We need a six-axis collaborative robot arm for a rental firm that hires out cells for stacking boxes and loading machines. Their arms move to a new factory every few weeks, run two shifts and get knocked about, with dust and coolant in the air, so make it IP65 with no cables outside to snag. We'd build about 600 a year. It has to carry 20 kg, gripper included, anywhere out to a reach of 1780 mm from the shoulder axis to the tool's axis, all shift long. Two fitters lift it into place, so 75 kg at most. The wrist goes in through machine doors, so its joint housings can't be thicker than 115 mm.

I'd like 100°/s on the big axes and 180°/s at the wrist, 300° of turn either way at the base and the tool, and the tool back within ±0.1 mm. People work next to it: it must hold its load when the power goes, and someone on the floor must be able to free a trapped person quickly with the drives off. Operators teach it at the tool and need to see its state from across the cell. The wrist takes the worst knocks, so a fitter should be able to swap it on site within an hour.

It bolts to their pedestals: eight M10 on a 215 mm circle, in pairs 12° either side of the diagonals, plus two opposite 8 mm dowels on that circle. The cabinet exists already: 48 V, 750 W on average, fused at 32 A, with CAN and two safety stop lines on an M23 connector. Grippers fit ISO 9409-1-63-4-M6 and plug into an eight-pin M8 socket. We have our own machining, assembly and test hall, and the usual suppliers nearby for sheet metal, plastics, forgings, castings, extrusions, rubber, coatings, electronics and drive parts.

# The design

**What the stretched arm asks**

1. **Split the reach 880 + 761.5 + 138.5 = 1780 mm.** The payload loads the shoulder with 20 × 9.81 × 1.78 = 349 Nm. The arm's own weight adds about 315 Nm (estimate), so 664 Nm in all. The elbow sees 20 × 9.81 × 0.90 = 177 Nm plus about 93, so 270 Nm. At the first wrist axis the tool face is √(138.5² + 120.5²) = 184 mm out: 36 Nm, plus about 6 for the hand.

| Nm | Asked | Motor through gear, at 80 % | Gear, average / peak | Brake |
|---|---|---|---|---|
| Base, shoulder | 664 | 5.4 × 161 × 0.8 = 695 | 586 / 841 | 6 × 161 = 966 |
| Elbow | 270 | 3.6 × 121 × 0.8 = 348 | 281 / 459 | 3.5 × 121 = 424 |
| Wrists | 42 | 0.75 × 101 × 0.8 = 60.6, rated 60 | 64 / 107 | 1 × 101 = 101 |

The base axis is upright and only accelerates the arm. 664 Nm is the shoulder's figure.

**Gears: no backlash, and a limit at the shoulder**

2. **Use strain wave gears.** A planetary gear with 3 arcmin of backlash would let the tool wander 1780 × 0.00087 = 1.5 mm, against ±0.1. The strain wave unit also leaves a hollow centre for wires, and its crossed roller bearing carries the link.

3. **Enlarge the shoulder gear: at 170 mm it is 13 % over its average rating at full stretch.** The next size is 190 across. A joint scaled up with it weighs (190/170)³ = 1.4 times as much; at about 15 kg a joint, two of them would add 12 kg and bring the arm to 80 kg. But the base only accelerates the arm, so the shoulder alone must take the larger gear: about 1.4 × 586 = 820 Nm, for 68 + 6 = 74 kg and a fourth size of joint. The motor's 695 Nm is then the limit, only 5 % over 664, so the arm's own share of that load has to be measured. Until then the controller limits the duty. It keeps each start under 841 Nm, which leaves 177 Nm for acceleration, and keeps the cycle's mean under 586 Nm.

4. **Let the door set the wrist.** A 90 mm gear gives a housing of 101, with a belly of 103. The next gear, about 110 across, would need some 121 mm and break the 115 limit.

**Links that pass each other**

5. **Put each link beside its joint, on a T-shaped housing.** A fork at the elbow would have to straddle a joint 205 mm long, roughly 285 mm wide with two 40 mm arms. Side by side, the tubes' centre lines are 185 apart, which leaves 185 − 74.5 − 60 = 50.5 mm between them when folded. A person's hand needs 100 mm (ISO 13854), so force must be limited here too. The wrist still stands in the upper arm's path, so the controller must stop the fold early.

6. **Cast the links hollow.** Extruded tube would need separate collars, because the upper arm runs from 186 to 149 mm and the forearm from 120 to 101. Walls are 5.5 and 4.5. In the hardest stop, at the elbow gear's peak, the forearm's elbow collar (108 outside, 99 inside) sees 459,000 / 36,300 = 13 MPa, against about 60 in fatigue for A356-T6, so stiffness governs even with a notch factor of 3 at the screw holes. The forearm sags about 196 × 900³ / (3 × 72,000 × 1.45 × 10⁶) = 0.5 mm under the payload.

**Couplings that add no width**

7. **Use a spigot in a collar, with screws leaning 30° from radial toward the shoulder.** A bolted flange would add about 7 mm all round, taking the wrist to the full 115. Half of each leaning screw's pull closes the shoulder. On the large coupling that is 3250 N a screw. A 966 Nm stop pulls the worst one with 4 × 966 / (20 × 0.171) = 1130 N. The threads are blind and start on a groove flank square to them, so the drill does not walk. A dowel clocks each joint, and a rubber band covers the heads.

**One joint in three sizes**

8. **Build motor and gear as a cartridge.** The gear's end plate runs on as the sleeve that holds the stator. The hollow shaft carries rotor, wave generator, brake hub and motor encoder ring. Each cartridge can be put together on the bench before it meets its casting.

9. **Measure the output as well as the motor.** A cable tube turns with the output and brings its angle to the rear. With 20 bits, one count at full reach is 2π × 1780 / 2²⁰ = 0.011 mm.

**Wires that twist, not bend**

10. **Run loose, fine-stranded wires along each axis inside the tube**, with rubber guards at its ends and a tie or clip on each side. Four AWG16 wires a pole carry up to 32 A as far as the elbow, 8 A each. Behind a 15 A fuse, three AWG22 wires a pole feed the wrist.

11. **Put two plug pairs in the forearm's end.** The wrist then comes off without rethreading the arm. A loop lets the plugs come 75 mm out of the tube.

**People beside it**

12. **Fit a spring-applied brake at every axis.** It holds 966 / 664 = 1.45 times the stretched arm. Brakes and gate drivers each have their own stop line from the cabinet, whatever the controllers do. Neither softens a blow: with shoulder and elbow both at 120°/s, the stretched arm's tool moves at 2.09 × (1.78 + 0.90) = 5.6 m/s. Near people, safety-rated control must limit speed and force and stop on contact; the forces have to be measured, and cycles will slow.

13. **Free a person with the drives off.** A battery feeds the brake line, and a button on each drive board opens its brake. This keeps openings out of the sealed caps, but a cap must come off first, which is too slow.

**Making**

- T housings (3,600 a year) and base: A356, gravity die cast; sand cores form the housings' crossing hollows. Cast faces that are machined get 2 mm of stock.
- Upper arm, forearm, elbow adapter: A356, sand cast, 600 of each; ends machined.
- Output flanges: 7075-T6, turned, milled and hard anodised, because the lip seals run on their rims.
- Motor carriers, brake plates, drive mounts, bearing caps, tool flange: 6061-T6, turned, then drilled or milled.
- Motor shafts: 42CrMo4, turned and ground for bearings and seals.
- Caps in PC-ABS, lens in PC, cable guides in PA6: injection moulded, with draft.
- Bands in EPDM, gaskets and guards in NBR: moulded.
- Base cover: 5052 sheet, laser cut.
- Bought: gears, frameless motors, brakes, encoders, bearings, seals, O-rings, screws, connectors; for the cabinet's kit, battery, key switch and braking resistor. Boards are assembled on FR4.

**Assembly and service**

1. Fit seal, bearing, bore snap ring and stator in the carrier, then the shaft, its snap ring and the rotor.
2. Add the gear, then screw this cartridge into the housing.
3. From the front: lip seal, slide ring, output flange, front bearing, wave spring and cable tube.
4. From the rear: brake, encoder rings, drive mount and board.
5. Build upward from the base: dowel, O-ring, next member, leaning screws. Thread and plug each harness section as its member goes on.
6. Fit the light board. Slide each band, which has waited stretched beside its coupling, over the screws; then fit caps and lens.
7. To swap the wrist: slide the band aside, take out twelve M3 screws, part two plug pairs.

**Against the brief**

- 20 kg anywhere, all shift: **missed**. Unlimited duty reaches to about 1500 mm (estimate); at 1780 it is (586 − 315) / (9.81 × 1.78) = 15.5 kg. Beyond 1500 mm, 20 kg moves with limited duty. The elbow has only 4 % in hand with the tool facing down; turned outward, with the load's centre 115 mm in front of the face, it sees 196 × 1.035 + 93 = 296 Nm, 5 % too much. The first wrist axis bears 20 kg only within (60 − 6) / 196 = 0.275 m, so the load's centre may lie at most about 115 mm in front of the tool face. The buyer has to say where his loads' centres lie: past 20 mm the elbow needs a larger gear, whose added weight breaks the 75 kg limit; past 115 mm the wrist needs one too, which breaks the limit on its housings.
- Reach: met, 1780 mm.
- Mass: 68 kg as drawn; about 74 with the larger shoulder joint. That is 1 kg under the limit on an estimated joint weight, so it has to be weighed.
- Wrist housings: met, 103 mm.
- Speed: 120 and 220°/s by design, but slower with people near. The three big joints need field weakening; to be tested.
- Turn at base and tool: met, ±360°. There are no hard stops, so software alone protects the wires. Each joint needs a stop just past its range.
- ±0.1 mm: to be tested.
- Two shifts and knocks: not shown. Gear life has to be worked out for the buyer's cycle, and the wires' twisting and hard knocks tested.
- IP65: to be tested. Every housing mouth, coupling, cap and screw foot has a seal. Oily coolant swells EPDM, so bands, lead grommet and button seal must become NBR; whether PC and PC-ABS crack in it has to be tested.
- 48 V, 750 W: 15.6 A on average, under the 32 A fuse; the cycle's average is to be tested.
- People next to it: **missed**. The speed at which a blow stays bearable has to be measured, and the control that limits speed and force has to be worked out so that no single fault lifts the limits.
- Load held without power: met by the brakes, 1.45 times at the shoulder.
- Freeing a person quickly: **missed**. It takes a hex key and three cap screws; at the last joint the lens and light board come off too. Each cap needs a sealed, guarded button outside that works only with the drives off and, while held, opens the brake and lets the arm sink slowly instead of dropping. With a person beneath, one helper can't press the shoulder's button and hold up 664 / 1.78 = 373 N at the tool: the base's button comes first, to swing the arm aside, and where it can't swing, a second helper must hold it up. The sinking speed, the swing by hand and the new seals have to be tested. The model below still lacks this button, the limits on speed and force, the larger shoulder gear, the joint stops and the NBR in place of EPDM; all five hold up its release.
- No outside cables: met, apart from the lead at the base.
- Teaching and state: two buttons at the tool, a button and light ring on the last cap; visibility to be tested.
- Wrist swap within an hour: to be tested.
- Pedestal, gripper and tool plug: met, with eight 11 mm holes and two 8 mm dowel holes on 215 mm, four M6 on 63, and eight pins.
- Cabinet: met for supply and CAN. The buyer has to confirm the M23's insert and pins, and that one stop line can feed the brakes 54 / 48 = 1.1 A. The cabinet must also hold the battery and key switch that free a person, with the key always left in, and a resistor for braking energy. All three come with each arm as a kit for the cabinet. The six brakes draw 3 × 12 + 3 × 6 = 54 W, so a battery of 9 Wh opens them for ten minutes. The resistor still has to be sized, and the buyer has to say whether the cabinet has room.
- 600 a year: the processes suit it; cost is not worked out.

design.py (build123d, millimetres) builds the pieces and their assembly, and ends with product, the parts list, where each made piece names the folder of its shop programs. Part 1 of 3:

FILE: design.py
import functools
import math
from types import SimpleNamespace
from typing import NamedTuple

from build123d import *

# ---------------------------------------------------------------- axes
SHOULDER_Z = 196.5  # axis 2 above the mounting face
UPPER_ARM = 880  # axis 2 to axis 3
FOREARM = 761.5  # axis 3 to axis 4
SHOULDER_ANGLE = 40  # axis 2: 0 is level, 90 upright
ELBOW_ANGLE = 110  # axis 3: 0 is stretched
WRIST_ANGLE = 30  # axis 4: at 90, axis 5 lies along the forearm
SWING = (-85, 265)  # range of axes 2 and 4; the controller keeps the links off each other and off the floor
FOLD = (-175, 175)  # range of axis 3
TURN = (-360, 360)  # range of axes 1, 5 and 6
PAYLOAD = 20

# ---------------------------------------------------------------- general sizes
PLAY = 0.06  # off the diameter of a turned pilot
SLIP = 0.03  # off the diameter of a fit H7/g6, which is finished to gauge: the couplings' spigots and the encoder's seats
LIP_PRESS = 0.8  # a seal's lip is so much under its shaft
BOND = 0.06  # glue line, on the diameter
LEAD = 0.5  # lead-in chamfer
GAP = 0.5  # between a housing and what turns in front of it
STOCK = 2  # on cast faces that are machined
SQUEEZE = 0.25  # of a cap gasket's height; it is of 30 Shore A
SKIRT, SEAM_GAP = 0.8, 0.3  # the cap's edge outside its gasket: thickness, and gap to the housing
GLANDS = {1: (0.75, 1.5), 1.5: (1.15, 2), 2: (1.35, 3)}  # depth and width of an O-ring's groove in a face, by its cord
SEAL_LEAD = 2.5  # length of the cone that leads a shaft into a seal's lip
FOOT_RING, FOOT_GLAND, FOOT_GLAND_D = (3, 1), 0.8, 5.4  # O-ring round each cap screw
STRETCH, STRETCH_MOST = 0.02, 2.3  # a band's bore is so much under its collar: share, and mm at most
PCB = 1.6
THIRDS = (0, 120, 240)
# ISO 4762 and ISO 273, by thread: pitch, head diameter, key, clearance hole
PITCH = {2: 0.4, 2.5: 0.45, 3: 0.5, 4: 0.7, 5: 0.8, 6: 1, 6.35: 0.635, 10: 0.75}  # the last two: the buttons' 1/4-40 UNS and the socket's fine thread
HEAD = {2.5: 4.5, 3: 5.5, 4: 7, 5: 8.5, 6: 10}
KEY = {2.5: 2, 3: 2.5, 4: 3, 5: 4, 6: 5}
CLEAR = {2.5: 2.9, 3: 3.4, 4: 4.5, 5: 5.5, 6: 6.6}
BUTTON_HEAD = 1.9  # ISO 7380, in diameters
LEAN = 30  # of a coupling's screws, from radial toward the shoulder
FACET, HEAD_PLAY = 0.15, 0.4  # the flat under each of their heads: its depth in the collar's cone, and its room round the head
FLANK_RIM = 0.1  # the flank on which their threads start runs so far past each hole
TIP_GAP = 0.15  # between a spigot's tip and the socket's floor, so that the shoulder bears; the O-ring there is squeezed by a quarter
BAND_SKIN = 1.2  # a band's thickness over the screw heads


class Coupling(SimpleNamespace):
    """A spigot in a collar, held by a ring of leaning screws under a band. Their heads bear on flats and their shanks have 0.2 of room or more,
    so half of each screw's pull draws the collar onto the shoulder, wherever the holes fall: 3250, 2050, 2050 and 1150 N in the four sizes
    (at 5.5, 2.8, 2.8 and 1.2 N m), against 1130, 680, 860 and 400 N in the hardest stop. Friction carries twice the hardest torque.
    The threads start on the flank of a groove round the spigot, which is square to them, so that no drill walks.
    They are blind, and the O-ring lies in the spigot's tip, behind every hole. A dowel in an open notch clocks the collar and leaves it free to draw.
    z = 0 is the seam between bright ring and band, the shoulder lies at -ring, and the spigot points to +z."""

    def __init__(c, **sizes):
        super().__init__(**sizes)
        sin, cos = math.sin(math.radians(LEAN)), math.cos(math.radians(LEAN))
        c.collar = c.d - 2 * c.band_t
        c.socket = c.length + TIP_GAP
        c.cone = (c.collar - c.waist) / 2 * cos / sin
        c.head_r = BUTTON_HEAD * c.m / 2
        c.seat = Location(Plane((c.collar / 2 - c.head_r * sin, 0, c.head_r * cos - FACET / sin), (-sin, 0, cos), (cos, 0, sin)))
        c.flat_r, _, c.flat_z = (c.seat * Pos(c.head_r + HEAD_PLAY, 0, 0)).position  # the deep edge of a flat
        c.grip = (c.seat.position.X - c.spigot / 2) / cos
        c.flank = c.m / 2 + FLANK_RIM  # half of its width
        c.mouth = c.grip + (SLIP / 2 + c.flank * sin) / cos  # from a screw's head to the flank
        c.angles = [(k + 0.5) * 360 / c.count for k in range(c.count)]
        c.dowel_r = c.spigot / 2 - 1.5 * c.dowel[0]
        c.dowel_z = -c.ring / 2 - 1  # between shoulder and groove
        c.notch = (c.ring + c.dowel[0]) / 2 + GAP
        c.o_ring = (c.spigot - 9, 2)
        c.throat = c.spigot - 12  # a link's bore behind the socket's floor


# spigot, length, bore, groove (the width of its root), waist
LARGE_PORT = Coupling(name="Large", d=186, ring=10, band_t=2.5, spigot=162, length=8, bore=136, groove=1.5, waist=172, m=5, count=20, screw=18, dowel=(5, 12))
MEDIUM_PORT = Coupling(name="Medium", d=149, ring=9, band_t=2.5, spigot=128, length=6, bore=108, groove=1.5, waist=137, m=4, count=20, screw=14, dowel=(4, 10))
FOREARM_PORT = Coupling(name="Forearm", d=120, ring=9, band_t=2.5, spigot=99, length=6, bore=79, groove=1.5, waist=108, m=4, count=20, screw=14, dowel=(4, 10))
SMALL_PORT = Coupling(name="Small", d=101, ring=7.5, band_t=2.5, spigot=85, length=4.5, bore=70, groove=1, waist=90, m=3, count=12, screw=10, dowel=(3, 8))


class SnapRing(NamedTuple):
    """Of one width all round and without lugs (types SB and SW), so that it touches one ring of a thin bearing only. Diameters of its groove and its free edge."""
    groove: float
    edge: float
    t: float


class Kit(SimpleNamespace):
    """What joints share round the motor shaft: bearings, seals, cable tube, brake, encoder and drive board."""

    def __init__(k, **sizes):
        super().__init__(**sizes)
        k.brake_z = k.plate_z + k.plate_t
        k.track_z = k.brake_z + k.brake_h + GAP
        k.shaft_end = k.track_z + k.hub_h
        k.track_top = k.shaft_end + GAP + TRACK_T
        k.reader_z = k.track_top + GAP + SENSOR[2]
        k.deck_z = k.reader_z + PCB  # the underside of the drive mount's deck
        k.steady_z = k.track_top + k.hub_h + GAP  # the cable tube's bearing
        k.tube_end = k.steady_z + STEADY_W + GAP
        k.deck_top = k.tube_end + GAP
        k.board_z = k.deck_top + PAD_GAP
        k.mount_z = k.brake_z - MOUNT_PILOT
        k.mount_bore = k.brake_d + 4  # a cable tie passes between brake and leg
        k.tube_bore = k.tube - 2 * k.tube_wall


BEARING_W, SEAL_W, SPRING_H, LIP, RIB = 7, 4, 1.5, 1, 1.5  # along the shaft
SPRING_FREE = 2.5  # wave spring
RING_PLAY = 0.1  # a snap ring's groove is so much wider than the ring
OUTPUT_SCREWS = 16
LID_T, LID_PILOT, LID_NECK = 3, 1.5, 15  # bearing cap
ANCHOR_R, ELBOW_ANCHOR, TOOL_ANCHOR = 18, (3, 20, 4), (3, 15, 6)  # pillars that hold the wires behind axes 3 and 6: thread, height, stud
GUARD_T, GUARD_L = 1.2, 6  # cable guard
TRACK_T, TRACK_W, SENSOR, HUB_ANGLES = 2, 5, (4, 4, 1), (30, 150)  # encoder rings, their sensors and set screws
STEADY_W, TUBE_STEP = 4, 1  # the cable tube's bearing; the tube's shoulders, on the diameter
MOUNT_PILOT, LEG_ANGLE = 1, -12  # drive mount
PAD_T, PAD_GAP = 3.5, 3  # thermal pad under the power stage, free and squeezed
BRAKE_AIR, BRAKE_SPLINES = 0.1, 12  # on each side of a released disc; splines on its hub
ARM = Kit(  # joints 1 to 3
    name="Arm", bearing="6808", journal=40, bearing_d=52, land=45, land_lead=42, seal_d=52, shaft_bore=31, rotor_seat=38,
    brake_seat=37, flats=35, track_seat=34, track_d=66, track_g=(110, 40), hub_h=5, set_screw=(3, 4), wave_pcd=52.5, wave_m=4, hub=68, lid_pcd=60, lid_m=3,
    bore_ring=SnapRing(53.2, 48.6, 1.5), shaft_ring=SnapRing(39, 43.6, 1.5), tube=25, tube_wall=1.5, steady="6705", steady_d=32,
    plate_z=19.5, plate_t=9, brake_d=92, brake_h=26, brake_pcd=83, brake_m=4, brake_screw=35, brake_w=12, brake_g=(820, 30, 70),
    m=4, plate_screw=16, leg=12, leg_screw=(4, 45), post_r=52.5, pad=((-10, 29), (32, 24)), board_d=116, cable_y=22, lead_angle=28, notch=16, bundle=7.6,
    slot=25, can_in=(-11, -20), can_out=(44, -32))
WRIST = Kit(  # joints 4 to 6
    name="Wrist", bearing="6805", journal=25, bearing_d=37, land=28, land_lead=26.2, seal_d=35, shaft_bore=17, rotor_seat=24,
    brake_seat=23, flats=21, track_seat=20, track_d=46, track_g=(46, 16), hub_h=3.5, set_screw=(2, 3), wave_pcd=33, wave_m=2.5, hub=50, lid_pcd=43.5, lid_m=2.5,
    bore_ring=SnapRing(38.2, 33.6, 1.5), shaft_ring=SnapRing(24.2, 27.7, 1.2), tube=15, tube_wall=1, steady="6702", steady_d=21,
    plate_z=6.5, plate_t=5.5, brake_d=58, brake_h=13, brake_pcd=52, brake_m=2.5, brake_screw=16, brake_w=6, brake_g=(170, 7, 20),
    m=3, plate_screw=10, leg=8, leg_screw=(2.5, 30), post_r=33.5, pad=((-7, 17), (18, 12)), board_d=76, cable_y=15, lead_angle=30, notch=10, bundle=4.2,
    slot=13, can_in=(0.5, -13), can_out=(25, -4.7))


class Joint(SimpleNamespace):
    """One size of joint. z runs along its axis toward the cap, from the axis of the side port, which points to +x."""

    def __init__(j, **sizes):
        super().__init__(**sizes)
        k = j.kit
        j.front = j.face + j.band  # the housing's mouth
        j.rim = j.port.waist
        j.gear_z = j.face + j.well + j.web  # the gear's output face
        j.gear_back = j.gear_z + j.gear_w
        j.race_z = j.gear_back - j.m - j.race_w
        j.wave_z = j.gear_z + k.wave_m + 1
        j.seat = j.gear_back + j.flange_t  # the shoulder ring in the housing
        j.front_bearing = j.gear_z - LIP - SEAL_W - GAP - BEARING_W
        j.hub_z = j.front_bearing - SPRING_H - LID_PILOT
        j.rear_bearing = j.seat - 1.5 - k.bore_ring.t - BEARING_W
        j.stack_z = j.seat + 1 + j.winding
        j.rim_seal = (j.mouth - j.rim) / 2  # the lip seal in the mouth is as wide as it is high
        j.gasket_gap = j.gasket * (1 - SQUEEZE)
        j.port_place = Location(Plane((j.port_x, 0, 0), (0, 0, 1), (1, 0, 0)))


SLIDE_W = 3  # slide ring
# rated: the lesser of the gear's highest average load (586, 281 and 64 N m) and the motor's torque through the gear at 80 % (695, 348 and 60 N m).
# peak: the gear's limit for starting and stopping; in an emergency stop it bears 1530, 892 and 191 N m, and the brakes give 966, 424 and 101 N m.
# The brakes hold 1.45 times the stretched arm with its payload. The shoulder carries 20 kg without limit as far as 1500, and 15.5 kg at 1780.
# With 20 kg at 1780 it holds 664 N m, which the motor gives without end; there the controller keeps each start under the gear's peak,
# and the cubic mean over the turns of a cycle, by which the gear is rated, under 586.
# Joints 1 to 3 reach full speed with a weakened field.
LARGE = Joint(
    name="Large", kit=ARM, port=LARGE_PORT, belly=192, crown=185.5, top=118.5, face=-122, band=14.5, port_x=113, blend=6,
    seam=(87, 92.5, 102), cap_r=85.5, cap_m=3, cap_edge=5, dish=161,
    wall=6, cap_wall=3, gasket=3.2, boss=10, mouth=180, bore=174, ring_t=14, well=14.5, web=10, flange_t=8, sleeve=141,
    size=40, ratio=161, gear_d=170, gear_pcd=158, m=6, gear_screw=55, gear_w=48, race_w=30, spline_d=135, out_pcd=122,
    out_screw=20, flex_d=100, cam_d=75, wave_w=16, wave_screw=22, roller=9, gear_g=(1850, 1750, 520, 140, 40, 370, 330),
    stator=125, stack=42, winding=8, air_d=76, motor_nm=5.4, motor_w=1500, amps=27, motor_g=(1500, 740, 780),
    spline_ring=(107, 1.5), brim_ring=(144, 1.5), brake="Arm", brake_nm=6, rated=586, peak=841, speed=120)
MEDIUM = Joint(
    name="Medium", kit=ARM, port=MEDIUM_PORT, belly=155, crown=152, top=105, face=-100, band=14, port_x=90, blend=4,
    seam=(66, 73, 86), cap_r=68, cap_m=3, cap_edge=5, dish=124,
    wall=5, cap_wall=3, gasket=3.2, boss=10, mouth=145, bore=143, ring_t=12, well=12.5, web=8, flange_t=7, sleeve=116,
    size=32, ratio=121, gear_d=142, gear_pcd=132, m=5, gear_screw=45, gear_w=40, race_w=24, spline_d=110, out_pcd=100,
    out_screw=16, flex_d=80, cam_d=60, wave_w=13, wave_screw=18, roller=7, gear_g=(1150, 960, 290, 64, 25, 140, 170),
    stator=100, stack=35, winding=7, air_d=62, motor_nm=3.6, motor_w=750, amps=14, motor_g=(800, 400, 420),
    spline_ring=(87, 1.5), brim_ring=(120, 1.5), brake="Elbow", brake_nm=3.5, rated=281, peak=459, speed=120)
SMALL = Joint(
    name="Small", kit=WRIST, port=SMALL_PORT, belly=103, crown=101, top=68.5, face=-70.5, band=8, port_x=68, blend=7,
    seam=(24, 32, 52), cap_r=43.5, cap_m=2.5, cap_edge=4, dish=78,
    wall=4, cap_wall=2.6, gasket=2.4, boss=9, mouth=96, bore=92, ring_t=8, well=8.5, web=5, flange_t=5, sleeve=76,
    size=20, ratio=101, gear_d=90, gear_pcd=84, m=3, gear_screw=30, gear_w=28, race_w=16, spline_d=70, out_pcd=62,
    out_screw=10, flex_d=49, cam_d=38, wave_w=8, wave_screw=12, roller=4, gear_g=(270, 290, 70, 11, 8, 35, 40),
    stator=64, stack=18, winding=5, air_d=39, motor_nm=0.75, motor_w=290, amps=6, motor_g=(180, 100, 95),
    spline_ring=(54, 1), brim_ring=(76, 1), brake="Wrist", brake_nm=1, rated=60, peak=107, speed=220)
CAP_SCREW, CAP_GRIP = 12, 6  # length, and how much of it lies in the cap
DISH_DEPTH = 1

# ---------------------------------------------------------------- base, links, tool end
BASE_D, BASE_T, BASE_EDGE = 246, 30, 5
BASE_RIB, BASE_BLEND = 78, 5  # width of the four flared ribs, and their blend into the neck
BASE_FLARE = ((236, 30), (202, 43), (185, 62))  # diameter, height
BASE_ROOM = 160
BOLT_PCD, BOLT_HOLE, BOLT_SPREAD, BASE_DOWEL = 215, 11, 12, 8  # eight M10, two in each bay
COVER_D, COVER_T, COVER_Z, COVER_PCD, COVER_RING = 192, 2.5, 5, 178, (165, 1.5)
COVER_RECESS = COVER_D + 1
COVER_ANGLES = [22.5 + 45 * n for n in range(8)]
LEAD_D, LEAD_Z, GROMMET_D, GROMMET_L = 11, 13.5, 16, 12
BOSS_D, BOSS_R, BOSS_Z = 8, 74.9, 20.5  # two ribs inside the base
CLIP_ANGLE, EARTH_ANGLE = 79, 150  # one carries the lead's P-clip, the other its earth tag
CLIP_BORE, CLIP_T, TAG_T = 10.5, 1.5, 0.8
PLUG_D, PLUG_L, PLUG_FLATS, PLUG_Y = 27, 78, 24, 303  # M23 inline connector
BASE_TOP = SHOULDER_Z + LARGE.face


class Link(NamedTuple):
    """A flared tube along z, measured from its first axis. rows: (diameter, z) between the two bands."""
    root: Coupling
    tip: Coupling
    start: float
    end: float
    bands: tuple
    wall: float
    rows: tuple


UPPER = Link(LARGE_PORT, MEDIUM_PORT, LARGE.port_x, UPPER_ARM - MEDIUM.port_x, (20, 18), 5.5,
             ((185, 142), (178, 151), (169, 164), (162, 186), (158, 220), (155, 275), (152, 360), (150, 480), (149, 600), (149, 690)))
ELBOW_Z, ELBOW_X, ELBOW_WALL = 85, 102, 6  # from the crossing of axis 3 and the forearm's axis to the two shoulders
ELBOW_WIDTHS = (149, 149, 149, 148, 146, 143, 137, 129, 122, 120)  # across the bend, at even steps of its angle
ELBOW_HAUNCH = {0: 22, 1: 14, 2: 8}  # the wall swells to carry each spigot's whole section; by steps from the bend's end
FORE = Link(FOREARM_PORT, SMALL_PORT, ELBOW_X, FOREARM - SMALL.port_x, (15.5, 13), 4.5,
            ((118, 129), (113, 142), (108, 165), (103, 205), (100, 275), (98, 380), (98, 500), (99, 610)))

TOOL_FACE, TOOL_D, TOOL_EDGE = -120.5, 99, 3  # in the frame of joint 6
TOOL_BOSS, TOOL_STEP, TOOL_PCD, TOOL_RECESS, TOOL_M = 80, 6, 63, 40, 6  # ISO 9409-1-63-4-M6
TOOL_FLOOR, TOOL_WELL, TOOL_BOARD_D, TOOL_BOARD_R = -106.5, 52, 69, 30.5
TOOL_BOARD_ANGLES = (180, 80, 280)  # the wires' anchor and two screws
SOCKET_Z, SOCKET_M, SOCKET_H = -95, 10, 5  # M8 tool socket, IEC 61076-2-104; it lies flush
SOCKET_HEX, SOCKET_WELL = 12, 19  # across its flats, and its counterbore, which takes a socket spanner of 17.5
KEY_Z, KEY_ANGLE, KEY_D, KEY_M = (-100, -89), -40, 6, 6.35  # the two teach buttons, in one oblong recess
KEY_HEX, KEY_WELL = 8, 13  # across their flats, and the recess's width, which takes a socket spanner of 12
LENS_BORE, LENS_T = 66, 3
LED_R, PEG_D, PEG_L = 36, 3.2, 6  # light pipes under the lens
PEG_RING, PEG_GLAND_D, PEG_GLAND = (3, 1.5), 5.4, 1.8  # an O-ring seals and grips each, so the lens pulls off the cap's screws
LED_ANGLES = range(12, 360, 60)
BUTTON_D, BUTTON_KEY = 25, 16
LIGHT_PILLAR, LIGHT_BOARD_D = 11, 77
LIGHT_Z = WRIST.board_z + PCB + LIGHT_PILLAR

UP = (Align.CENTER, Align.CENTER, Align.MIN)
DOWN = (Align.CENTER, Align.CENTER, Align.MAX)


# ---------------------------------------------------------------- features
def corners(profile):
    """(radius, z) round a turned section that is given as (diameter, z) or (diameter, z, chamfer)."""
    profile = [p for p, following in zip(profile, [*profile[1:], profile[0]]) if p[:2] != following[:2]]  # a step of no height is no corner
    points, out = [Vector(p[0] / 2, p[1]) for p in profile], []
    for n, (point, given) in enumerate(zip(points, profile)):
        beside = (points[n - 1], points[(n + 1) % len(points)])
        out += [point + (other - point).normalized() * given[2] for other in beside] if len(given) > 2 else [point]
    return [(p.X, p.Y) for p in out]


def section(profile):
    with BuildSketch(Plane.XZ) as half:
        with BuildLine():
            Polyline(*corners(profile), close=True)
        make_face()
    return half.sketch


def ring_profile(bore, d, z0, z1, *edge):
    return [(bore, z0, *edge), (d, z0, *edge), (d, z1, *edge), (bore, z1, *edge)]


def polar(r, angle, z=0):
    return Vector(r * math.cos(math.radians(angle)), r * math.sin(math.radians(angle)), z)


def spaced(count, start=0):
    return [start + n * 360 / count for n in range(count)]


def axial(r, z, angles, way=1):
    """Places on a circle, in a face that looks along z (way = 1) or against it."""
    return [Location(Plane(polar(r, a, z), (1, 0, 0), (0, 0, way))) for a in angles]


def radial(r, z, angles, at=Location()):
    return [at * Location(Plane(polar(r, a, z), (0, 0, 1), polar(1, a))) for a in angles]


class Holes(NamedTuple):
    """Like holes; each place looks out of the face. kind: drill, ream, tap, blind tap, blind ream, step, step ream or counterbore."""
    name: str
    kind: str
    d: float
    depth: float
    places: list
    under: float = 2  # pitches drilled past a tap

    @property
    def core(self):
        return round(20 * (self.d - PITCH[self.d])) / 20 if "tap" in self.kind else self.d - 0.2 if "ream" in self.kind else self.d

    @property
    def drilled(self):
        return self.depth + (self.under * PITCH[self.d] if "tap" in self.kind else 1)


def drill(*sets):
    for holes in sets:
        outline = [(0, 0), (holes.d, 0), (holes.d, -holes.depth), (0, -holes.depth)]
        if "blind" in holes.kind:
            outline[3:] = [(holes.core, -holes.depth), (holes.core, -holes.drilled), (0, -holes.drilled - 0.3 * holes.core)]
        if "step" in holes.kind:
            outline[3] = (0, -holes.depth - 0.3 * holes.core)
        tool = turned([(0, 0.2), (holes.d, 0.2)] + outline[2:])
        with Locations(*holes.places):
            add(tool, mode=Mode.SUBTRACT)


def turned(profile, *holes):
    with BuildPart() as piece:
        revolve(section(profile), Axis.Z)
        drill(*holes)
    return piece.part


# ---------------------------------------------------------------- couplings
def gland(o_ring, z, way=1):
    """The groove for an O-ring (bore, cord), from the outside inward, in a face that looks along z (way = 1) or against it."""
    depth, width = GLANDS[o_ring[1]]
    outer, inner = sum(o_ring) + width, sum(o_ring) - width
    return [(outer, z), (outer, z - way * depth), (inner, z - way * depth), (inner, z)]


def screw_groove(c):
    """Up the flank that is square to the screws, along the root, and out again."""
    foot, root = ((c.seat * Pos(side * c.flank, 0, -c.mouth)).position for side in (-1, 1))
    return [(c.spigot - SLIP, foot.Z), (2 * root.X, root.Z), (2 * root.X, root.Z + c.groove), (c.spigot - SLIP, root.Z + c.groove)]


def spigot_outline(c):
    """From the shoulder over the spigot into its bore."""
    return [(c.spigot - SLIP, -c.ring), *screw_groove(c), (c.spigot - SLIP, c.length, LEAD), *gland(c.o_ring, c.length), (c.bore, c.length, LEAD)]


def spigot(c):
    return turned(spigot_outline(c) + [(c.bore, -c.ring)])


def screw_seats(c, at=Location(), down=0):
    """Under the heads of a coupling's screws, or so far down their shanks."""
    return [at * Rot(0, 0, a) * c.seat * Pos(0, 0, -down) for a in c.angles]


def spigot_holes(c, at):
    return [Holes("coupling screws", "blind tap", c.m, c.screw - c.mouth + 1.5 * PITCH[c.m], screw_seats(c, at, c.mouth), 1.6),
            Holes("coupling dowel", "step ream", c.dowel[0], c.spigot / 2 - c.dowel_r, radial(c.spigot / 2, c.dowel_z, [0], at))]


def collar_outline(c):
    """From the socket's floor over the collar's end and down its cone."""
    return [(c.spigot, c.socket), (c.spigot, -c.ring, LEAD), (c.collar, -c.ring, 0.3), (c.collar, 0), (c.waist, c.cone)]


def collar_holes(c, at):
    return Holes("coupling screws", "drill", CLEAR[c.m], c.grip + c.m / 2, screw_seats(c, at))


def collar_cuts(c):
    """The flats for the screw heads, and the dowel's notch."""
    with BuildPart() as cuts:
        with BuildSketch(Plane.XY.offset(-GAP)):
            Circle(c.d / 2)
        extrude(amount=c.flat_z + GAP)
        with BuildSketch(Plane.XY.offset(-GAP)):
            RegularPolygon(c.flat_r + (c.flat_z + GAP) * math.tan(math.radians(LEAN)), c.count, major_radius=False)
        with BuildSketch(Plane.XY.offset(c.flat_z)):
            RegularPolygon(c.flat_r, c.count, major_radius=False)
        loft(ruled=True, mode=Mode.SUBTRACT)
        with Locations((c.collar / 2, 0, -c.ring)):
            Box(c.d - c.bore, c.dowel[0] + SLIP, c.notch, align=UP)
    return cuts.part


def bright_ring_profile(c):
    """It is bonded on the collar's nose; the wide chamfer lets the screw heads pass."""
    return [(c.collar + BOND, -c.ring, 0.4), (c.d, -c.ring, 0.4), (c.d, 0, 0.4), (c.collar + BOND, 0, 1)]


def band(c, width):
    """As moulded: it fills the collar's waist, with a pocket over each screw head. Its stretch on the collar is not drawn"""
    under = min(math.ceil(10 * STRETCH * c.collar) / 10, STRETCH_MOST)
    d = round(c.d - under / 3, 1)
    with BuildPart() as rubber:
        revolve(section([(c.collar - under, 0), (d, 0, LEAD), (d, width, LEAD), (c.waist - under, width), (c.waist - under, c.cone)]), Axis.Z)
        with PolarLocations(d / 2 - BAND_SKIN, c.count, c.angles[0]):
            Box(c.d - c.waist, 2 * (c.head_r + HEAD_PLAY), c.flat_z + HEAD_PLAY, align=(Align.MAX, Align.CENTER, Align.MIN), mode=Mode.SUBTRACT)
    return rubber.part


# ---------------------------------------------------------------- T housing, cap and gasket
def barrel_radius(j, z):
    """The outside swells from the mouth to the belly, and falls again to the cap's crown."""
    arc = Edge.make_three_point_arc((j.port.d / 2, j.front), (j.belly / 2, 0), (j.crown / 2, j.top))
    return arc.arc_center.X + math.sqrt(arc.radius ** 2 - (z - arc.arc_center.Y) ** 2)


def seam_arc(j):
    """The seam under the cap is an arc that rises toward the port."""
    return Edge.make_three_point_arc((-j.belly / 2, j.seam[0]), (0, j.seam[1]), (j.belly / 2, j.seam[2]))


def seam_z(j, x):
    arc = seam_arc(j)
    return arc.arc_center.Y - math.sqrt(arc.radius ** 2 - (x - arc.arc_center.X) ** 2)


def above_seam(j, lift=0):
    reach = j.belly / 2 + 6
    far, mid, near = [(x, seam_z(j, x) + lift) for x in (-reach, 0, reach)]
    with BuildPart() as space:
        with BuildSketch(Plane.XZ):
            with BuildLine():
                ThreePointArc(far, mid, near)
                Polyline(near, (j.belly, near[1]), (j.belly, j.belly), (-j.belly, j.belly), (-j.belly, far[1]), far)
            make_face()
        extrude(amount=j.belly, both=True)
    return space.part


def barrel(j, z0, z1, inset=0):
    """Half section of the outside between two heights, or of a face that far inside it."""
    low, mid, high = [(inset - barrel_radius(j, z), z) for z in (z0, (z0 + z1) / 2, z1)]
    with BuildSketch(Plane.XZ) as half:
        with BuildLine():
            ThreePointArc(low, mid, high)
            Polyline(high, (0, z1), (0, z0), low)
        make_face()
    return half.sketch


def lug_places(j):
    """Where the cap's three feet stand, each a little under the seam."""
    return [Location(Plane(polar(j.cap_r, a, math.floor(seam_z(j, polar(j.cap_r, a).X - j.boss / 2) - 0.5)), polar(1, a), (0, 0, 1))) for a in THIRDS]


PORT_WAIST = 0.96  # the port narrows toward the joint's axis


def housing_skin(j):
    end, r = j.port_x - j.port.ring, j.port.d / 2
    with BuildPart() as skin:
        revolve(barrel(j, j.front, j.top), Axis.Z)
        with BuildSketch(Plane.XZ):
            with BuildLine():
                TangentArc((end, -r), (0, -r * PORT_WAIST), tangent=(-1, 0))
                Polyline((0, -r * PORT_WAIST), (0, 0), (end, 0), (end, -r))
            make_face()
        revolve(axis=Axis.X)
        fillet(skin.edges().filter_by(GeomType.BSPLINE), j.blend)
    return skin.part


def housing_room(j, past=1):
    """The hollow as cast: barrel and port, less the cap's lugs, the gear's shoulder ring and the wall that carries it across the port"""
    c, ring_top = j.port, j.seat + j.ring_t
    inner, neck = c.d * PORT_WAIST - 2 * j.wall, j.port_x - c.ring - j.wall
    ring_d = j.belly - 2 * j.wall + 2
    with BuildPart() as room:
        revolve(barrel(j, ring_top - 1, j.top + past, j.wall), Axis.Z)
        with Locations((0, 0, j.front - past)):
            Cylinder(j.bore / 2 - STOCK, ring_top - j.front + past, align=UP, rotation=(0, 0, 180))
        port = turned([(0, 0), (inner, 0), (c.d - 2 * j.wall - 1, neck - j.wall * 2), (c.bore - 2 * STOCK, neck + STOCK),
                       (c.bore - 2 * STOCK, j.port_x + c.length + past), (0, j.port_x + c.length + past)])
        add(port, rotation=(0, 90, 0))
        shoulder = ring_profile(j.sleeve + 1 - 2 * STOCK, ring_d, j.seat - STOCK, ring_top, 1)
        revolve(section(shoulder), Axis.Z, mode=Mode.SUBTRACT)
        revolve(section(ring_profile(j.bore - 2 * STOCK, ring_d, j.front, j.seat)), Axis.Z, mode=Mode.SUBTRACT)
        for place in lug_places(j):
            with BuildSketch(Plane(place).offset(-4 * j.cap_m)):
                with Locations((j.boss / 2, 0)):
                    SlotCenterToCenter(j.boss, j.boss - 1)
            extrude(amount=4 * j.cap_m + 2 * STOCK, mode=Mode.SUBTRACT)
    return room.part


def housing_bores(j):
    """Slide ring and lip seal, gear, and the pilot of the motor carrier"""
    step = j.front + SLIDE_W + j.rim_seal
    return [(0, j.front), (j.mouth + 2 * LEAD, j.front), (j.mouth, j.front + LEAD), (j.mouth, step), (j.bore, step), (j.bore, j.seat),
            (j.sleeve + 1, j.seat), (j.sleeve + 1, j.seat + j.ring_t + 1), (0, j.seat + j.ring_t + 1)]


def housing_holes(j):
    lugs = lug_places(j)
    return [Holes("cap feet", "counterbore", j.boss, j.boss, [p * Pos(0, 0, j.boss) for p in lugs]),
            Holes("cap screws", "blind tap", j.cap_m, CAP_SCREW - CAP_GRIP + 1, lugs),
            Holes("gear screws", "tap", j.m, j.ring_t, axial(j.gear_pcd / 2, j.seat, spaced(12, 15), -1)),
            *spigot_holes(j.port, j.port_place)]


def housing(j):
    with BuildPart() as tee:
        add(housing_skin(j))
        add(above_seam(j), mode=Mode.SUBTRACT)
        add(housing_room(j), mode=Mode.SUBTRACT)
        revolve(section(housing_bores(j)), Axis.Z, mode=Mode.SUBTRACT)
        nose = spigot(j.port)
        with Locations(j.port_place):
            Cylinder(j.port.bore / 2, j.port.ring + j.wall + 1, align=DOWN, mode=Mode.SUBTRACT)
            add(nose)
        drill(*housing_holes(j))
    return tee.part


def cap_body(j, inset=0, lit=False):
    """The cap as a solid, or its hollow: a rounded rim round a shallow dish, or a rebate for the lens."""
    top = j.top - inset
    with BuildPart() as body:
        revolve(barrel(j, j.seam[0] - 6, top - LENS_T * lit, inset), Axis.Z)
        if lit:
            with Locations((0, 0, top - LENS_T)):
                Cone(LENS_BORE / 2 - inset, LENS_BORE / 2 - inset - 0.1, LENS_T, align=UP)
            if inset:  # inside, the walls meet in rounds of half their thickness
                levels = body.edges().filter_by(GeomType.CIRCLE).group_by(Axis.Z)[-2:]
                fillet([level.sort_by(SortBy.RADIUS)[-1] for level in levels], inset / 2)
        else:
            fillet(body.edges().sort_by(Axis.Z)[-1], j.cap_edge - inset)
            with Locations((0, 0, top)):
                Cone(j.dish / 2 - DISH_DEPTH, j.dish / 2, DISH_DEPTH, align=DOWN, mode=Mode.SUBTRACT)
    return body.part


def cap_wells(j):
    """Drafted holes for the three screws and their heads."""
    hole, well, tall = CLEAR[j.cap_m], HEAD[j.cap_m] + 0.5, 40
    pin = turned([(0, 0), (hole, 0), (hole + 0.2, CAP_GRIP), (well, CAP_GRIP), (well + 0.8, CAP_GRIP + tall), (0, CAP_GRIP + tall)])
    return [place * pin for place in lug_places(j)]


def cap_windows(j):
    window = turned([(0, 0), (PEG_GLAND_D, 0), (PEG_GLAND_D, -PEG_GLAND), (PEG_D + 0.3, -PEG_GLAND), (PEG_D + 0.2, -j.cap_wall), (0, -j.cap_wall)])
    button = turned([(0, j.top), (BUTTON_D + 1.3, j.top), (BUTTON_D + 1.2, j.top - j.cap_wall), (0, j.top - j.cap_wall)])
    return [button] + [place * window for place in axial(LED_R, j.top - LENS_T, LED_ANGLES)]


def cap(j, lit=False):
    post = j.boss - 1
    with BuildPart() as hollow:
        add(cap_body(j, j.cap_wall, lit))
        for place in lug_places(j):  # screw posts, joined to the wall
            with BuildSketch(Plane(place)):
                with Locations((post / 2, 0)):
                    SlotCenterToCenter(post, post)
            extrude(amount=j.top - place.position.Z, taper=-0.6, mode=Mode.SUBTRACT)
    with BuildPart() as rebate:  # for the gasket, behind a skirt that keeps water jets off it
        revolve(barrel(j, j.seam[0] - 6, j.top, SKIRT), Axis.Z)
        add(above_seam(j, j.gasket_gap), mode=Mode.SUBTRACT)
    with BuildPart() as shell:
        add(cap_body(j, 0, lit))
        add(hollow.part, mode=Mode.SUBTRACT)
        add(above_seam(j, SEAM_GAP), mode=Mode.INTERSECT)
        add(rebate.part, mode=Mode.SUBTRACT)
        with Locations(*lug_places(j)):  # feet: they locate the cap and limit the gasket's squeeze
            Cone(post / 2 - 0.3, post / 2 - 0.1, 9, align=UP)
            Cone(FOOT_GLAND_D / 2, FOOT_GLAND_D / 2 - 0.05, FOOT_GLAND, align=UP, mode=Mode.SUBTRACT)
        add(cap_wells(j) + (cap_windows(j) if lit else []), mode=Mode.SUBTRACT)
    return shell.part


def gasket(j):
    """As moulded. It is bonded into the cap's rebate"""
    over = (j.gasket - j.gasket_gap) / 2
    with BuildPart() as seal:
        revolve(barrel(j, j.seam[0] - 6, j.top, SKIRT + 0.05), Axis.Z)
        revolve(barrel(j, j.seam[0] - 6, j.top, j.cap_wall), Axis.Z, mode=Mode.SUBTRACT)
        add(above_seam(j, -over), mode=Mode.INTERSECT)
        add(above_seam(j, j.gasket_gap + over), mode=Mode.SUBTRACT)
    return seal.part


def make_lens():
    seat = SMALL.top - LENS_T
    with BuildPart() as lens:
        revolve(section([(LENS_BORE + 0.2, seat), (SMALL.crown + 0.2, seat), (SMALL.crown, SMALL.top), (LENS_BORE + 0.4, SMALL.top)]), Axis.Z)
        fillet(lens.edges().filter_by(GeomType.CIRCLE).group_by(Axis.Z)[-1].sort_by(SortBy.RADIUS)[-1], LENS_T - 0.5)
        with Locations(*axial(LED_R, seat, LED_ANGLES)):
            Cone(PEG_D / 2 - 0.2, PEG_D / 2, PEG_L, align=DOWN)
    return lens.part


# ---------------------------------------------------------------- made pieces inside a joint


def slide_ring_profile(j):
    """It keeps grit from the lip seal; the output flange's step keeps it in the housing."""
    return ring_profile(j.rim + 0.4, j.mouth + 0.2, j.front, j.front + SLIDE_W, 0.3)


def output_flange_profile(j):
    """The housing's lip seal runs on the rim, which is hard anodised."""
    c, k, floor = j.port, j.kit, j.face + j.well
    seal_z, well = j.gear_z - LIP - SEAL_W, well_d(j)
    return [(k.bearing_d, j.hub_z, 0.3), (k.hub, j.hub_z), (k.hub, floor), (well, floor), (well, j.face + c.socket),
            *[(d, j.face + z, *edge) for d, z, *edge in collar_outline(c)],
            (j.rim, j.gear_z + 2 - SEAL_LEAD), (j.rim - 2.4, j.gear_z + 2), (j.spline_d, j.gear_z + 2, LEAD), (j.spline_d, j.gear_z), *gland(j.spline_ring, j.gear_z),
            (k.land + 2, j.gear_z), (k.land + 2, j.gear_z - LIP), (k.seal_d, j.gear_z - LIP), (k.seal_d, seal_z, 0.3), (k.bearing_d, seal_z)]


def well_d(j):
    """Round the heads of the output screws."""
    return j.out_pcd + HEAD[j.m] + j.m


def output_flange_holes(j):
    return [Holes("output screws", "drill", CLEAR[j.m], j.web, axial(j.out_pcd / 2, j.gear_z - j.web, spaced(OUTPUT_SCREWS), -1)),
            Holes("bearing cap screws", "blind tap", j.kit.lid_m, 7, axial(j.kit.lid_pcd / 2, j.hub_z, THIRDS, -1)),
            collar_holes(j.port, Pos(0, 0, j.face))]


def output_flange(j):
    cuts = collar_cuts(j.port)
    with BuildPart() as flange:
        revolve(section(output_flange_profile(j)), Axis.Z)
        with Locations((0, 0, j.face)):
            add(cuts, mode=Mode.SUBTRACT)
        drill(*output_flange_holes(j))
    return flange.part


def gear_pilot(j):
    return j.gear_pcd - 3 * j.m


def ring_groove(j, ring, d):
    """For a snap ring behind the rear bearing, in a seat of diameter d. The two rings locate the shaft against the wave generator's thrust, both ways."""
    z0, z1 = j.rear_bearing + BEARING_W - RING_PLAY, j.rear_bearing + BEARING_W + ring.t
    return [(d, z0), (ring.groove, z0), (ring.groove, z1), (d, z1)]


def carrier_profile(j):
    """The gear's end plate, which runs on as the stator's sleeve."""
    k, pilot, seal_z = j.kit, j.sleeve + 1 - PLAY, j.rear_bearing - RIB
    rib = k.bearing_d - 5
    return [(k.seal_d, seal_z - SEAL_W, 0.3), (k.bearing_d + 8, seal_z - SEAL_W, LEAD), (k.bearing_d + 8, j.gear_back - 1.5), (gear_pilot(j) - PLAY, j.gear_back - 1.5, 0.3),
            (gear_pilot(j) - PLAY, j.gear_back), *gland(j.brim_ring, j.gear_back, -1)[::-1], (j.gear_d, j.gear_back, 0.3),
            (j.gear_d, j.seat, 0.3), (pilot, j.seat), (pilot, j.seat + 5), (j.sleeve, j.seat + 6),
            (j.sleeve, k.plate_z, 0.3), (j.stator + BOND, k.plate_z, 0.3), (j.stator + BOND, j.stack_z), (j.stator - 2, j.stack_z), (j.stator - 2, j.seat),
            (k.bearing_d, j.seat, 0.3), *ring_groove(j, k.bore_ring, k.bearing_d)[::-1], (k.bearing_d, j.rear_bearing), (rib, j.rear_bearing), (rib, seal_z), (k.seal_d, seal_z)]


def plate_screws(j, z):
    return axial((j.stator + j.sleeve) / 4, z, spaced(3, 60))


def carrier_holes(j):
    return [Holes("gear screws", "drill", CLEAR[j.m], j.flange_t, axial(j.gear_pcd / 2, j.gear_back, spaced(12, 15), -1)),
            Holes("brake plate screws", "blind tap", j.kit.m, 2 * j.kit.m + 1.5, plate_screws(j, j.kit.plate_z))]


def notch_z(j):
    return j.stack_z + j.stack


def carrier(j):
    with BuildPart() as cup:
        revolve(section(carrier_profile(j)), Axis.Z)
        drill(*carrier_holes(j))
        with Locations(Rot(0, 0, j.kit.lead_angle) * Pos(j.stator / 2, 0, notch_z(j))):  # way out for the motor's leads
            Box(20, j.kit.notch, 20, align=UP, mode=Mode.SUBTRACT)
    return cup.part


def shaft_flange(j):
    return j.wave_z + j.wave_w, j.wave_z + j.wave_screw + 0.5


def shaft_profile(j):
    k, (z0, z1) = j.kit, shaft_flange(j)
    journal, land, flange, rotor_z = k.journal + 0.01, k.land - 0.02, k.wave_pcd + 2 * k.wave_m + 1, j.stack_z - 1
    mouth, neck_z = max(k.shaft_bore, k.tube + 5.5), j.hub_z + LID_NECK + 1  # room for the bearing cap's neck
    room = [(k.shaft_bore, neck_z), (mouth, neck_z)] if mouth > k.shaft_bore else []
    return [*room, (mouth, j.front_bearing), (journal, j.front_bearing, LEAD), (journal, j.front_bearing + BEARING_W), (k.land_lead, j.front_bearing + BEARING_W),
            (land, j.front_bearing + BEARING_W + SEAL_LEAD), (land, z0), (flange, z0, 0.3), (flange, z1, 0.3), (land, z1),
            (land, j.rear_bearing - SEAL_LEAD), (k.land_lead, j.rear_bearing), (journal, j.rear_bearing), *ring_groove(j, k.shaft_ring, journal), (journal, rotor_z),
            (k.rotor_seat - BOND, rotor_z), (k.rotor_seat - BOND, k.brake_z), (k.brake_seat - PLAY, k.brake_z), (k.brake_seat - PLAY, k.track_z, 0.3),
            (k.track_seat - SLIP, k.track_z), (k.track_seat - SLIP, k.shaft_end, 0.3), (k.shaft_bore, k.shaft_end)]


def shaft_holes(j):
    z0, z1 = shaft_flange(j)
    return [Holes("wave generator screws", "tap", j.kit.wave_m, z1 - z0, axial(j.kit.wave_pcd / 2, z0, spaced(4), -1))]


def shaft(j):
    k = j.kit
    with BuildPart() as hollow:
        revolve(section(shaft_profile(j)), Axis.Z)
        drill(*shaft_holes(j))
        with Locations((0, 0, k.brake_z)):  # two flats drive the brake's hub
            with PolarLocations((k.flats - PLAY) / 2, 2):
                Box(5, k.brake_seat, k.track_z - k.brake_z, align=(Align.MIN, Align.CENTER, Align.MIN), mode=Mode.SUBTRACT)
    return hollow.part


def bearing_cap_profile(k):
    """z = 0 bears on the output flange's hub. The pilot presses the wave spring; the neck holds the cable tube true."""
    return [(k.tube + BOND, -LID_T), (k.hub, -LID_T, LEAD), (k.hub, 0), (k.bearing_d - PLAY, 0), (k.bearing_d - PLAY, LID_PILOT, 0.3),
            (k.tube + 4, LID_PILOT), (k.tube + 4, LID_NECK, LEAD), (k.tube + BOND, LID_NECK, 0.3)]


def bearing_cap_holes(k):
    anchor = Holes("cable anchor", "tap", 3, LID_T + LID_PILOT, axial(ANCHOR_R, -LID_T, [180], -1))
    return [Holes("screws", "drill", CLEAR[k.lid_m], LID_T, axial(k.lid_pcd / 2, -LID_T, THIRDS, -1))] + ([anchor] if k is ARM else [])


def tube_profile(j):
    """Both ends are ground to a shoulder: the front one for the bearing cap, the rear one for the encoder ring and its bearing."""
    k, start, neck, ring = j.kit, j.hub_z - LID_T, j.hub_z + LID_NECK, j.kit.shaft_end + GAP
    return [(k.tube_bore, start), (k.tube, start), (k.tube, neck), (k.tube + TUBE_STEP, neck), (k.tube + TUBE_STEP, ring),
            (k.tube + 0.01, ring), (k.tube + 0.01, k.tube_end), (k.tube_bore, k.tube_end)]


def guard_profile(k):
    """z = 0 is the tube's end; the sleeve is pushed into it."""
    bore = k.tube_bore - 2 * GUARD_T
    return [(bore, -GUARD_L), (k.tube_bore + 0.6, -GUARD_L, LEAD), (k.tube_bore + 0.6, 0), (k.tube + 1, 0), (k.tube + 1, 1.5, LEAD), (bore, 1.5, 1)]


def brake_plate_profile(j):
    k = j.kit
    return [(k.rotor_seat + 8, k.plate_z - 1), (j.stator, k.plate_z - 1, 0.3), (j.stator, k.plate_z), (j.sleeve, k.plate_z),
            (j.sleeve, k.mount_z, 0.3), (k.mount_bore - SLIP, k.mount_z), (k.mount_bore - SLIP, k.brake_z, 0.3), (k.rotor_seat + 8, k.brake_z, 0.3)]


def brake_plate_holes(j):
    k = j.kit
    return [Holes("plate screws", "drill", CLEAR[k.m], k.plate_t - MOUNT_PILOT, plate_screws(j, k.mount_z)),
            Holes("brake screws", "tap", k.brake_m, k.plate_t + 1, axial(k.brake_pcd / 2, k.brake_z, spaced(3, 90))),
            Holes("drive mount screws", "tap", k.leg_screw[0], k.plate_t, leg_screws(k, k.mount_z))]


def leg_screws(k, z):
    return axial((k.mount_bore + k.board_d) / 4, z, spaced(3, LEG_ANGLE))


def leg_seat(k):
    m, length = k.leg_screw
    return k.mount_z + length - 1.5 * m


def reader_screws(k, z, way=1):
    return axial(k.mount_bore / 2 - 3.5, z, spaced(3, 45), way)


def drive_mount_profile(k):
    """Before legs and posts are milled free."""
    inside, outside, seat = 2 * (k.post_r - k.m), 2 * (k.post_r + k.m), k.steady_d + 0.01
    return [(k.mount_bore, k.mount_z, 0.3), (k.board_d, k.mount_z), (k.board_d, k.deck_top, LEAD), (outside - 1, k.deck_top), (outside - 1, k.board_z), (inside, k.board_z),
            (inside, k.deck_top), (seat, k.deck_top, 0.3), (seat, k.steady_z, 0.3), (k.steady_d + 3, k.steady_z), (k.steady_d + 3, k.deck_z), (k.mount_bore, k.deck_z)]


def drive_mount_holes(k):
    m = k.leg_screw[0]
    return [Holes("heads of the leg screws", "counterbore", HEAD[m] + 0.5, k.deck_top - leg_seat(k), leg_screws(k, k.deck_top)),
            Holes("leg screws", "drill", CLEAR[m], k.deck_top - k.mount_z, leg_screws(k, k.deck_top)),
            Holes("board screws", "tap", k.m, k.board_z - k.deck_z, axial(k.post_r, k.board_z, THIRDS)),
            Holes("reader screws", "tap", 2.5, k.deck_top - k.deck_z, reader_screws(k, k.deck_top))]


def between_legs(k, z, width, angle):
    with BuildSketch(Plane.XY.offset(z)) as gaps:
        Circle(k.board_d / 2 + 1)
        with PolarLocations(k.board_d / 2, 3, angle):
            Rectangle(k.board_d / 2, width, mode=Mode.SUBTRACT)
    return gaps.sketch


def drive_mount(k):
    """A deck on three legs, which a pilot centres on the brake plate. It holds the cable tube's bearing and the encoder's reader on one axis,
    and leads the power stage's heat to the housing: 1.5 K/W with the pad in the arm's joints."""
    with BuildPart() as mount:
        revolve(section(drive_mount_profile(k)), Axis.Z)
        extrude(between_legs(k, k.mount_z, k.leg, LEG_ANGLE), k.deck_z - k.mount_z, mode=Mode.SUBTRACT)
        extrude(between_legs(k, k.deck_top, 2 * k.m, 0), PAD_GAP, mode=Mode.SUBTRACT)
        drill(*drive_mount_holes(k))
    return mount.part


TIE_POST, TIE_WIDTH, TIE_REACH = 8, 5, 3.5  # the cable guide's post: height, width, and its screw's distance from the slot
GUIDE_WALL, GUIDE_PLAY, GUIDE_LIP, GUIDE_ROUND = 1.2, 0.1, 1, 0.8  # its sleeve: wall, play in the board's slot, how far it stands out underneath, and its lips


def slot_x(k):
    return k.bundle / 2 + GUIDE_WALL + GUIDE_PLAY - k.slot / 2


def tie_hole(k):
    return slot_x(k) + k.slot / 2 + TIE_REACH


def guide_holes(k):
    return Holes("screw", "tap", 2.5, TIE_POST, [Pos(tie_hole(k), 0, 0) * Rot(180, 0, 0)])


def cable_guide(k):
    """A sleeve with rounded lips lines the drive board's slot, so no wire touches the laminate; the wires are tied to its post. z = 0 lies on the board."""
    d, face = k.slot - 2 * GUIDE_PLAY, k.bundle / 2 + GUIDE_PLAY
    with BuildPart() as guide:
        add(Pos(slot_x(k), 0, 0) * turned(ring_profile(d - 2 * GUIDE_WALL, d, -PCB - GUIDE_LIP, 0)))
        fillet(guide.edges().filter_by(GeomType.CIRCLE).group_by(SortBy.RADIUS)[0], GUIDE_ROUND)
        with BuildSketch(mode=Mode.PRIVATE) as post:
            with Locations((face, 0)):
                RectangleRounded(tie_hole(k) + TIE_WIDTH / 2 - face, TIE_WIDTH, 1, align=(Align.MIN, Align.CENTER))
        with BuildSketch(mode=Mode.PRIVATE) as root:
            add(post.sketch)
            with Locations((slot_x(k), 0)):
                Circle(d / 2, mode=Mode.INTERSECT)
        extrude(root.sketch, -PCB)
        extrude(post.sketch, TIE_POST, taper=0.6)
        drill(guide_holes(k))
    return guide.part


SIGNAL_MOUTH = 5  # the mouths of the signal sockets lie so far inside a board's edge
LIGHT_SOCKET = (tuple(polar(WRIST.board_d / 2 - SIGNAL_MOUTH, 210))[:2], 210)
TOOL_SOCKETS = {"J1": ((-8, 18), 180), "J2": ((16, 0), 0), "J3": (tuple(polar(22, KEY_ANGLE - 5))[:2], KEY_ANGLE), "J4": (tuple(polar(18, KEY_ANGLE - 45))[:2], KEY_ANGLE),
                "J5": ((-10, 7.5), 180)}

ENCODER_NETS = ("+3V3", "GND", "ENC_CLK", "ENC_DATA", "CS_OUTPUT", "CS_MOTOR")
ARM_BUS = (*["+48V"] * 4, "BRAKE_FEED", *["GND"] * 4, "STO")  # Mini-Fit Plus HCS 2 x 5, 13 A a contact
WRIST_BUS = (*["+48V"] * 3, "BRAKE_FEED", *["GND"] * 3, "STO")  # Nano-Fit 2 x 4, 6 A a contact
CAN_NETS = ("CANH", "CANL")  # JST GH with a third, empty pole, so that it fits no brake's socket
ARM_PEGS, WRIST_PEGS = (3, 6.6, 16.8), (1.7, 3.2, 7.5)  # the bus sockets' pegs: diameter, how far behind the mouth, and how far apart
LIGHT_NETS = ("+12V", "GND", "LIGHT", "BUTTON")
TOOL_NETS = ("+24V", "DI1", "DI2", "DO1", "DO2", "AI1", "AI2", "GND")


def drive_sockets(k):
    """Mouth and heading of each socket: bus through the joint, bus through the port, motor, encoder, brake, wrist bus or light board,
    CAN through the joint, and CAN through the port."""
    r = k.board_d / 2
    return {"J1": ((-0.55 * r, 0), 0), "J2": ((0.52 * r, -k.cable_y), 0), "J3": ((0.47 * r, k.cable_y), 0),
            "J4": ((0, r - SIGNAL_MOUTH), 90), "J5": ((0, SIGNAL_MOUTH - r), 270), "J6": ((0, -0.45 * r), 90) if k is ARM else LIGHT_SOCKET,
            "J7": (k.can_in, 90), "J8": (k.can_out, 0)}


def peg_holes(pegs, *sockets):
    d, behind, apart = pegs
    return Holes("pegs", "drill", d, PCB, [Pos(*mouth) * Rot(0, 0, angle) * Pos(-behind, side * apart / 2, PCB) for mouth, angle in sockets for side in (1, -1)])


def drive_board(k):
    sockets = drive_sockets(k)
    with BuildPart() as board:
        with BuildSketch():
            Circle(k.board_d / 2)
            with Locations((slot_x(k), 0)):
                Circle(k.slot / 2, mode=Mode.SUBTRACT)
            with Locations((tie_hole(k), 0)):
                Circle(1.5, mode=Mode.SUBTRACT)
            with PolarLocations(k.post_r, 3):
                Circle(k.m / 2 + 0.1, mode=Mode.SUBTRACT)
        extrude(amount=PCB)
        drill(peg_holes(ARM_PEGS if k is ARM else WRIST_PEGS, sockets["J1"], sockets["J2"]))
        if k is ARM:
            drill(peg_holes(WRIST_PEGS, sockets["J6"]))
    return board.part


def make_light_board():
    return turned(ring_profile(0, LIGHT_BOARD_D, 0, PCB), Holes("screws", "drill", 3.2, PCB, axial(WRIST.post_r, PCB, THIRDS)))


def make_tool_board():
    return turned(ring_profile(0, TOOL_BOARD_D, 0, PCB), Holes("screws", "drill", 3.2, PCB, axial(TOOL_BOARD_R, PCB, TOOL_BOARD_ANGLES)),
                  peg_holes(WRIST_PEGS, TOOL_SOCKETS["J1"]))


# ---------------------------------------------------------------- base
def base_skin(stock=0):
    neck = BASE_TOP - LARGE_PORT.ring
    with BuildPart() as ribs:
        with BuildSketch(Plane.XZ):
            with BuildLine():
                flare = ThreePointArc(*[(d / 2, z) for d, z in BASE_FLARE])
                Polyline(flare @ 1, (0, BASE_FLARE[2][1]), (0, BASE_T), flare @ 0)
            make_face()
        revolve(axis=Axis.Z)
        with BuildSketch(Plane.XY.offset(BASE_T)) as bays:  # four bays for the bolts
            with GridLocations(BASE_D + BASE_RIB, BASE_D + BASE_RIB, 2, 2):
                Rectangle(BASE_D, BASE_D)
            Circle(LARGE_PORT.d / 2 + GAP, mode=Mode.SUBTRACT)
            fillet(bays.vertices().sort_by_distance((0, 0, 0))[:8], BASE_BLEND)
        extrude(amount=neck, taper=-2, mode=Mode.SUBTRACT)
    with BuildPart() as skin:
        revolve(section([(0, -stock), (BASE_D, -stock), (BASE_D - 1.5, BASE_T), (LARGE_PORT.d + 1.5, BASE_T), (LARGE_PORT.d, neck + stock), (0, neck + stock)]), Axis.Z)
        fillet(skin.edges().filter_by(GeomType.CIRCLE).sort_by(SortBy.RADIUS)[-2], BASE_EDGE - 1)
        fillet(skin.edges().filter_by_position(Axis.Z, BASE_T, BASE_T).filter_by(GeomType.CIRCLE).sort_by(SortBy.RADIUS)[0], 2)
        add(ribs.part)
    return skin.part


def base_room(past=1):
    """The hollow as cast"""
    c, neck = LARGE_PORT, BASE_TOP - LARGE_PORT.ring
    return [(0, -past), (BASE_ROOM, -past), (BASE_ROOM, 0), (BASE_ROOM - 2, neck - 12), (c.bore - 2 * STOCK, BASE_TOP - 4),
            (c.bore - 2 * STOCK, BASE_TOP + c.length + past), (0, BASE_TOP + c.length + past)]


CLIP_SEAT, EARTH_SEAT = axial(BOSS_R, BOSS_Z, (CLIP_ANGLE, EARTH_ANGLE), -1)
CLIP_ARM, CLIP_Y, _ = CLIP_SEAT.position
BASE_BORED = 2  # how far the spigot's bore runs on into the hollow


def base_bosses():
    with BuildPart() as bosses:
        for angle in (CLIP_ANGLE, EARTH_ANGLE):
            with BuildSketch(Plane(polar(BOSS_R + BOSS_D / 2, angle, BOSS_Z), polar(1, angle), (0, 0, 1))):
                SlotCenterToCenter(BOSS_D, BOSS_D)
            extrude(amount=BASE_TOP - BOSS_Z, taper=-1.1)
    return bosses.part


BOLT_ANGLES = [bay + side * BOLT_SPREAD for bay in spaced(4, 45) for side in (-1, 1)]
WASHER_SEATS = Holes("washer seats", "counterbore", 2 * BOLT_HOLE, 1.2, axial(BOLT_PCD / 2, BASE_T, BOLT_ANGLES))


def base_holes():
    lead = radial(BASE_D / 2, LEAD_Z, [90])
    return [Holes("mounting bolts", "drill", BOLT_HOLE, BASE_T, axial(BOLT_PCD / 2, 0, BOLT_ANGLES, -1)),
            Holes("mounting dowels", "blind ream", BASE_DOWEL, 10, axial(BOLT_PCD / 2, 0, (0, 180), -1)),
            Holes("cover screws", "blind tap", 4, 9, axial(COVER_PCD / 2, COVER_Z, COVER_ANGLES, -1)),
            Holes("clip and earth screws", "blind tap", 4, 10, [CLIP_SEAT, EARTH_SEAT]),
            WASHER_SEATS,
            Holes("grommet", "step", GROMMET_D, GROMMET_L, lead),
            Holes("lead", "drill", LEAD_D + 1, (BASE_D - BASE_ROOM) / 2 + 2, lead),
            *spigot_holes(LARGE_PORT, Pos(0, 0, BASE_TOP))]


def make_base():
    nose = spigot(LARGE_PORT)
    with BuildPart() as room:
        revolve(section(base_room()), Axis.Z)
        add(base_bosses(), mode=Mode.SUBTRACT)
    with BuildPart() as foot:
        add(base_skin())
        Cylinder(COVER_RECESS / 2, COVER_Z, align=UP, mode=Mode.SUBTRACT)
        chamfer(foot.edges().group_by(Axis.Z)[0], LEAD)  # both edges of the mounting face
        revolve(section(gland(COVER_RING, COVER_Z, -1)), Axis.Z, mode=Mode.SUBTRACT)
        with Locations((0, 0, BASE_TOP)):
            Cylinder(LARGE_PORT.bore / 2, LARGE_PORT.ring + BASE_BORED, align=DOWN, mode=Mode.SUBTRACT)
            add(nose)
        add(room.part, mode=Mode.SUBTRACT)
        drill(*base_holes())
        with Locations(*WASHER_SEATS.places):  # their rims are chamfered
            Cone(WASHER_SEATS.d / 2, WASHER_SEATS.d / 2 + 2 * LEAD, 2 * LEAD, mode=Mode.SUBTRACT)
    return foot.part


def cover_holes():
    return Holes("screws", "drill", CLEAR[4], COVER_T, axial(COVER_PCD / 2, COVER_T, COVER_ANGLES))


def make_base_cover():
    return turned(ring_profile(0, COVER_D, 0, COVER_T), cover_holes())


# ---------------------------------------------------------------- links
def link_ends(link):
    """Each end's coupling, its place, and the width of its band."""
    return [(link.root, Pos(0, 0, link.start), link.bands[0]), (link.tip, Pos(0, 0, link.end) * Rot(180, 0, 0), link.bands[1])]


def link_skin(link, stock=0):
    z0, z1 = link.start + link.bands[0], link.end - link.bands[1]
    r0, r1 = link.root.d / 2, link.tip.d / 2
    start, end = link.start - link.root.ring - stock, link.end + link.tip.ring + stock
    with BuildPart() as skin:
        with BuildSketch(Plane.XZ):
            with BuildLine():
                Spline((r0, z0), *[(d / 2, z) for d, z in link.rows], (r1, z1))
                Polyline((r1, z1), (r1, end), (0, end), (0, start), (r0, start), (r0, z0))
            make_face()
        revolve(axis=Axis.Z)
    return skin.part


def link_room(link, past=1):
    """The hollow as cast; the wall thickens into the collars"""
    z0, z1 = link.start + link.bands[0], link.end - link.bands[1]
    r0, r1 = link.root.throat / 2, link.tip.throat / 2
    start, end = link.start - link.root.ring - past, link.end + link.tip.ring + past
    rows = [(d / 2 - link.wall, z) for d, z in link.rows if z > z0 + 40] + [(link.tip.d / 2 - link.wall - 0.5, z1 - 35)]
    with BuildPart() as room:
        with BuildSketch(Plane.XZ):
            with BuildLine():
                Spline((r0, z0), *rows, (r1, z1))
                Polyline((r1, z1), (r1, end), (0, end), (0, start), (r0, start), (r0, z0))
            make_face()
        revolve(axis=Axis.Z)
    return room.part


def link_holes(link):
    return [collar_holes(c, at) for c, at, _ in link_ends(link)]


def flared_tube(link):
    with BuildPart() as tube:
        add(link_skin(link))
        add(link_room(link), mode=Mode.SUBTRACT)
        for c, at, width in link_ends(link):
            waste = [(0, c.socket), *collar_outline(c), (c.waist, width), (c.d + 2, width), (c.d + 2, -c.ring - 1), (0, -c.ring - 1)]
            add(at * turned(waste), mode=Mode.SUBTRACT)
            add(at * collar_cuts(c), mode=Mode.SUBTRACT)
        drill(*link_holes(link))
    return tube.part


ELBOW_ENDS = [(MEDIUM_PORT, Pos(0, 0, ELBOW_Z)), (FOREARM_PORT, Location(Plane((ELBOW_X, 0, 0), (0, 0, -1), (1, 0, 0))))]
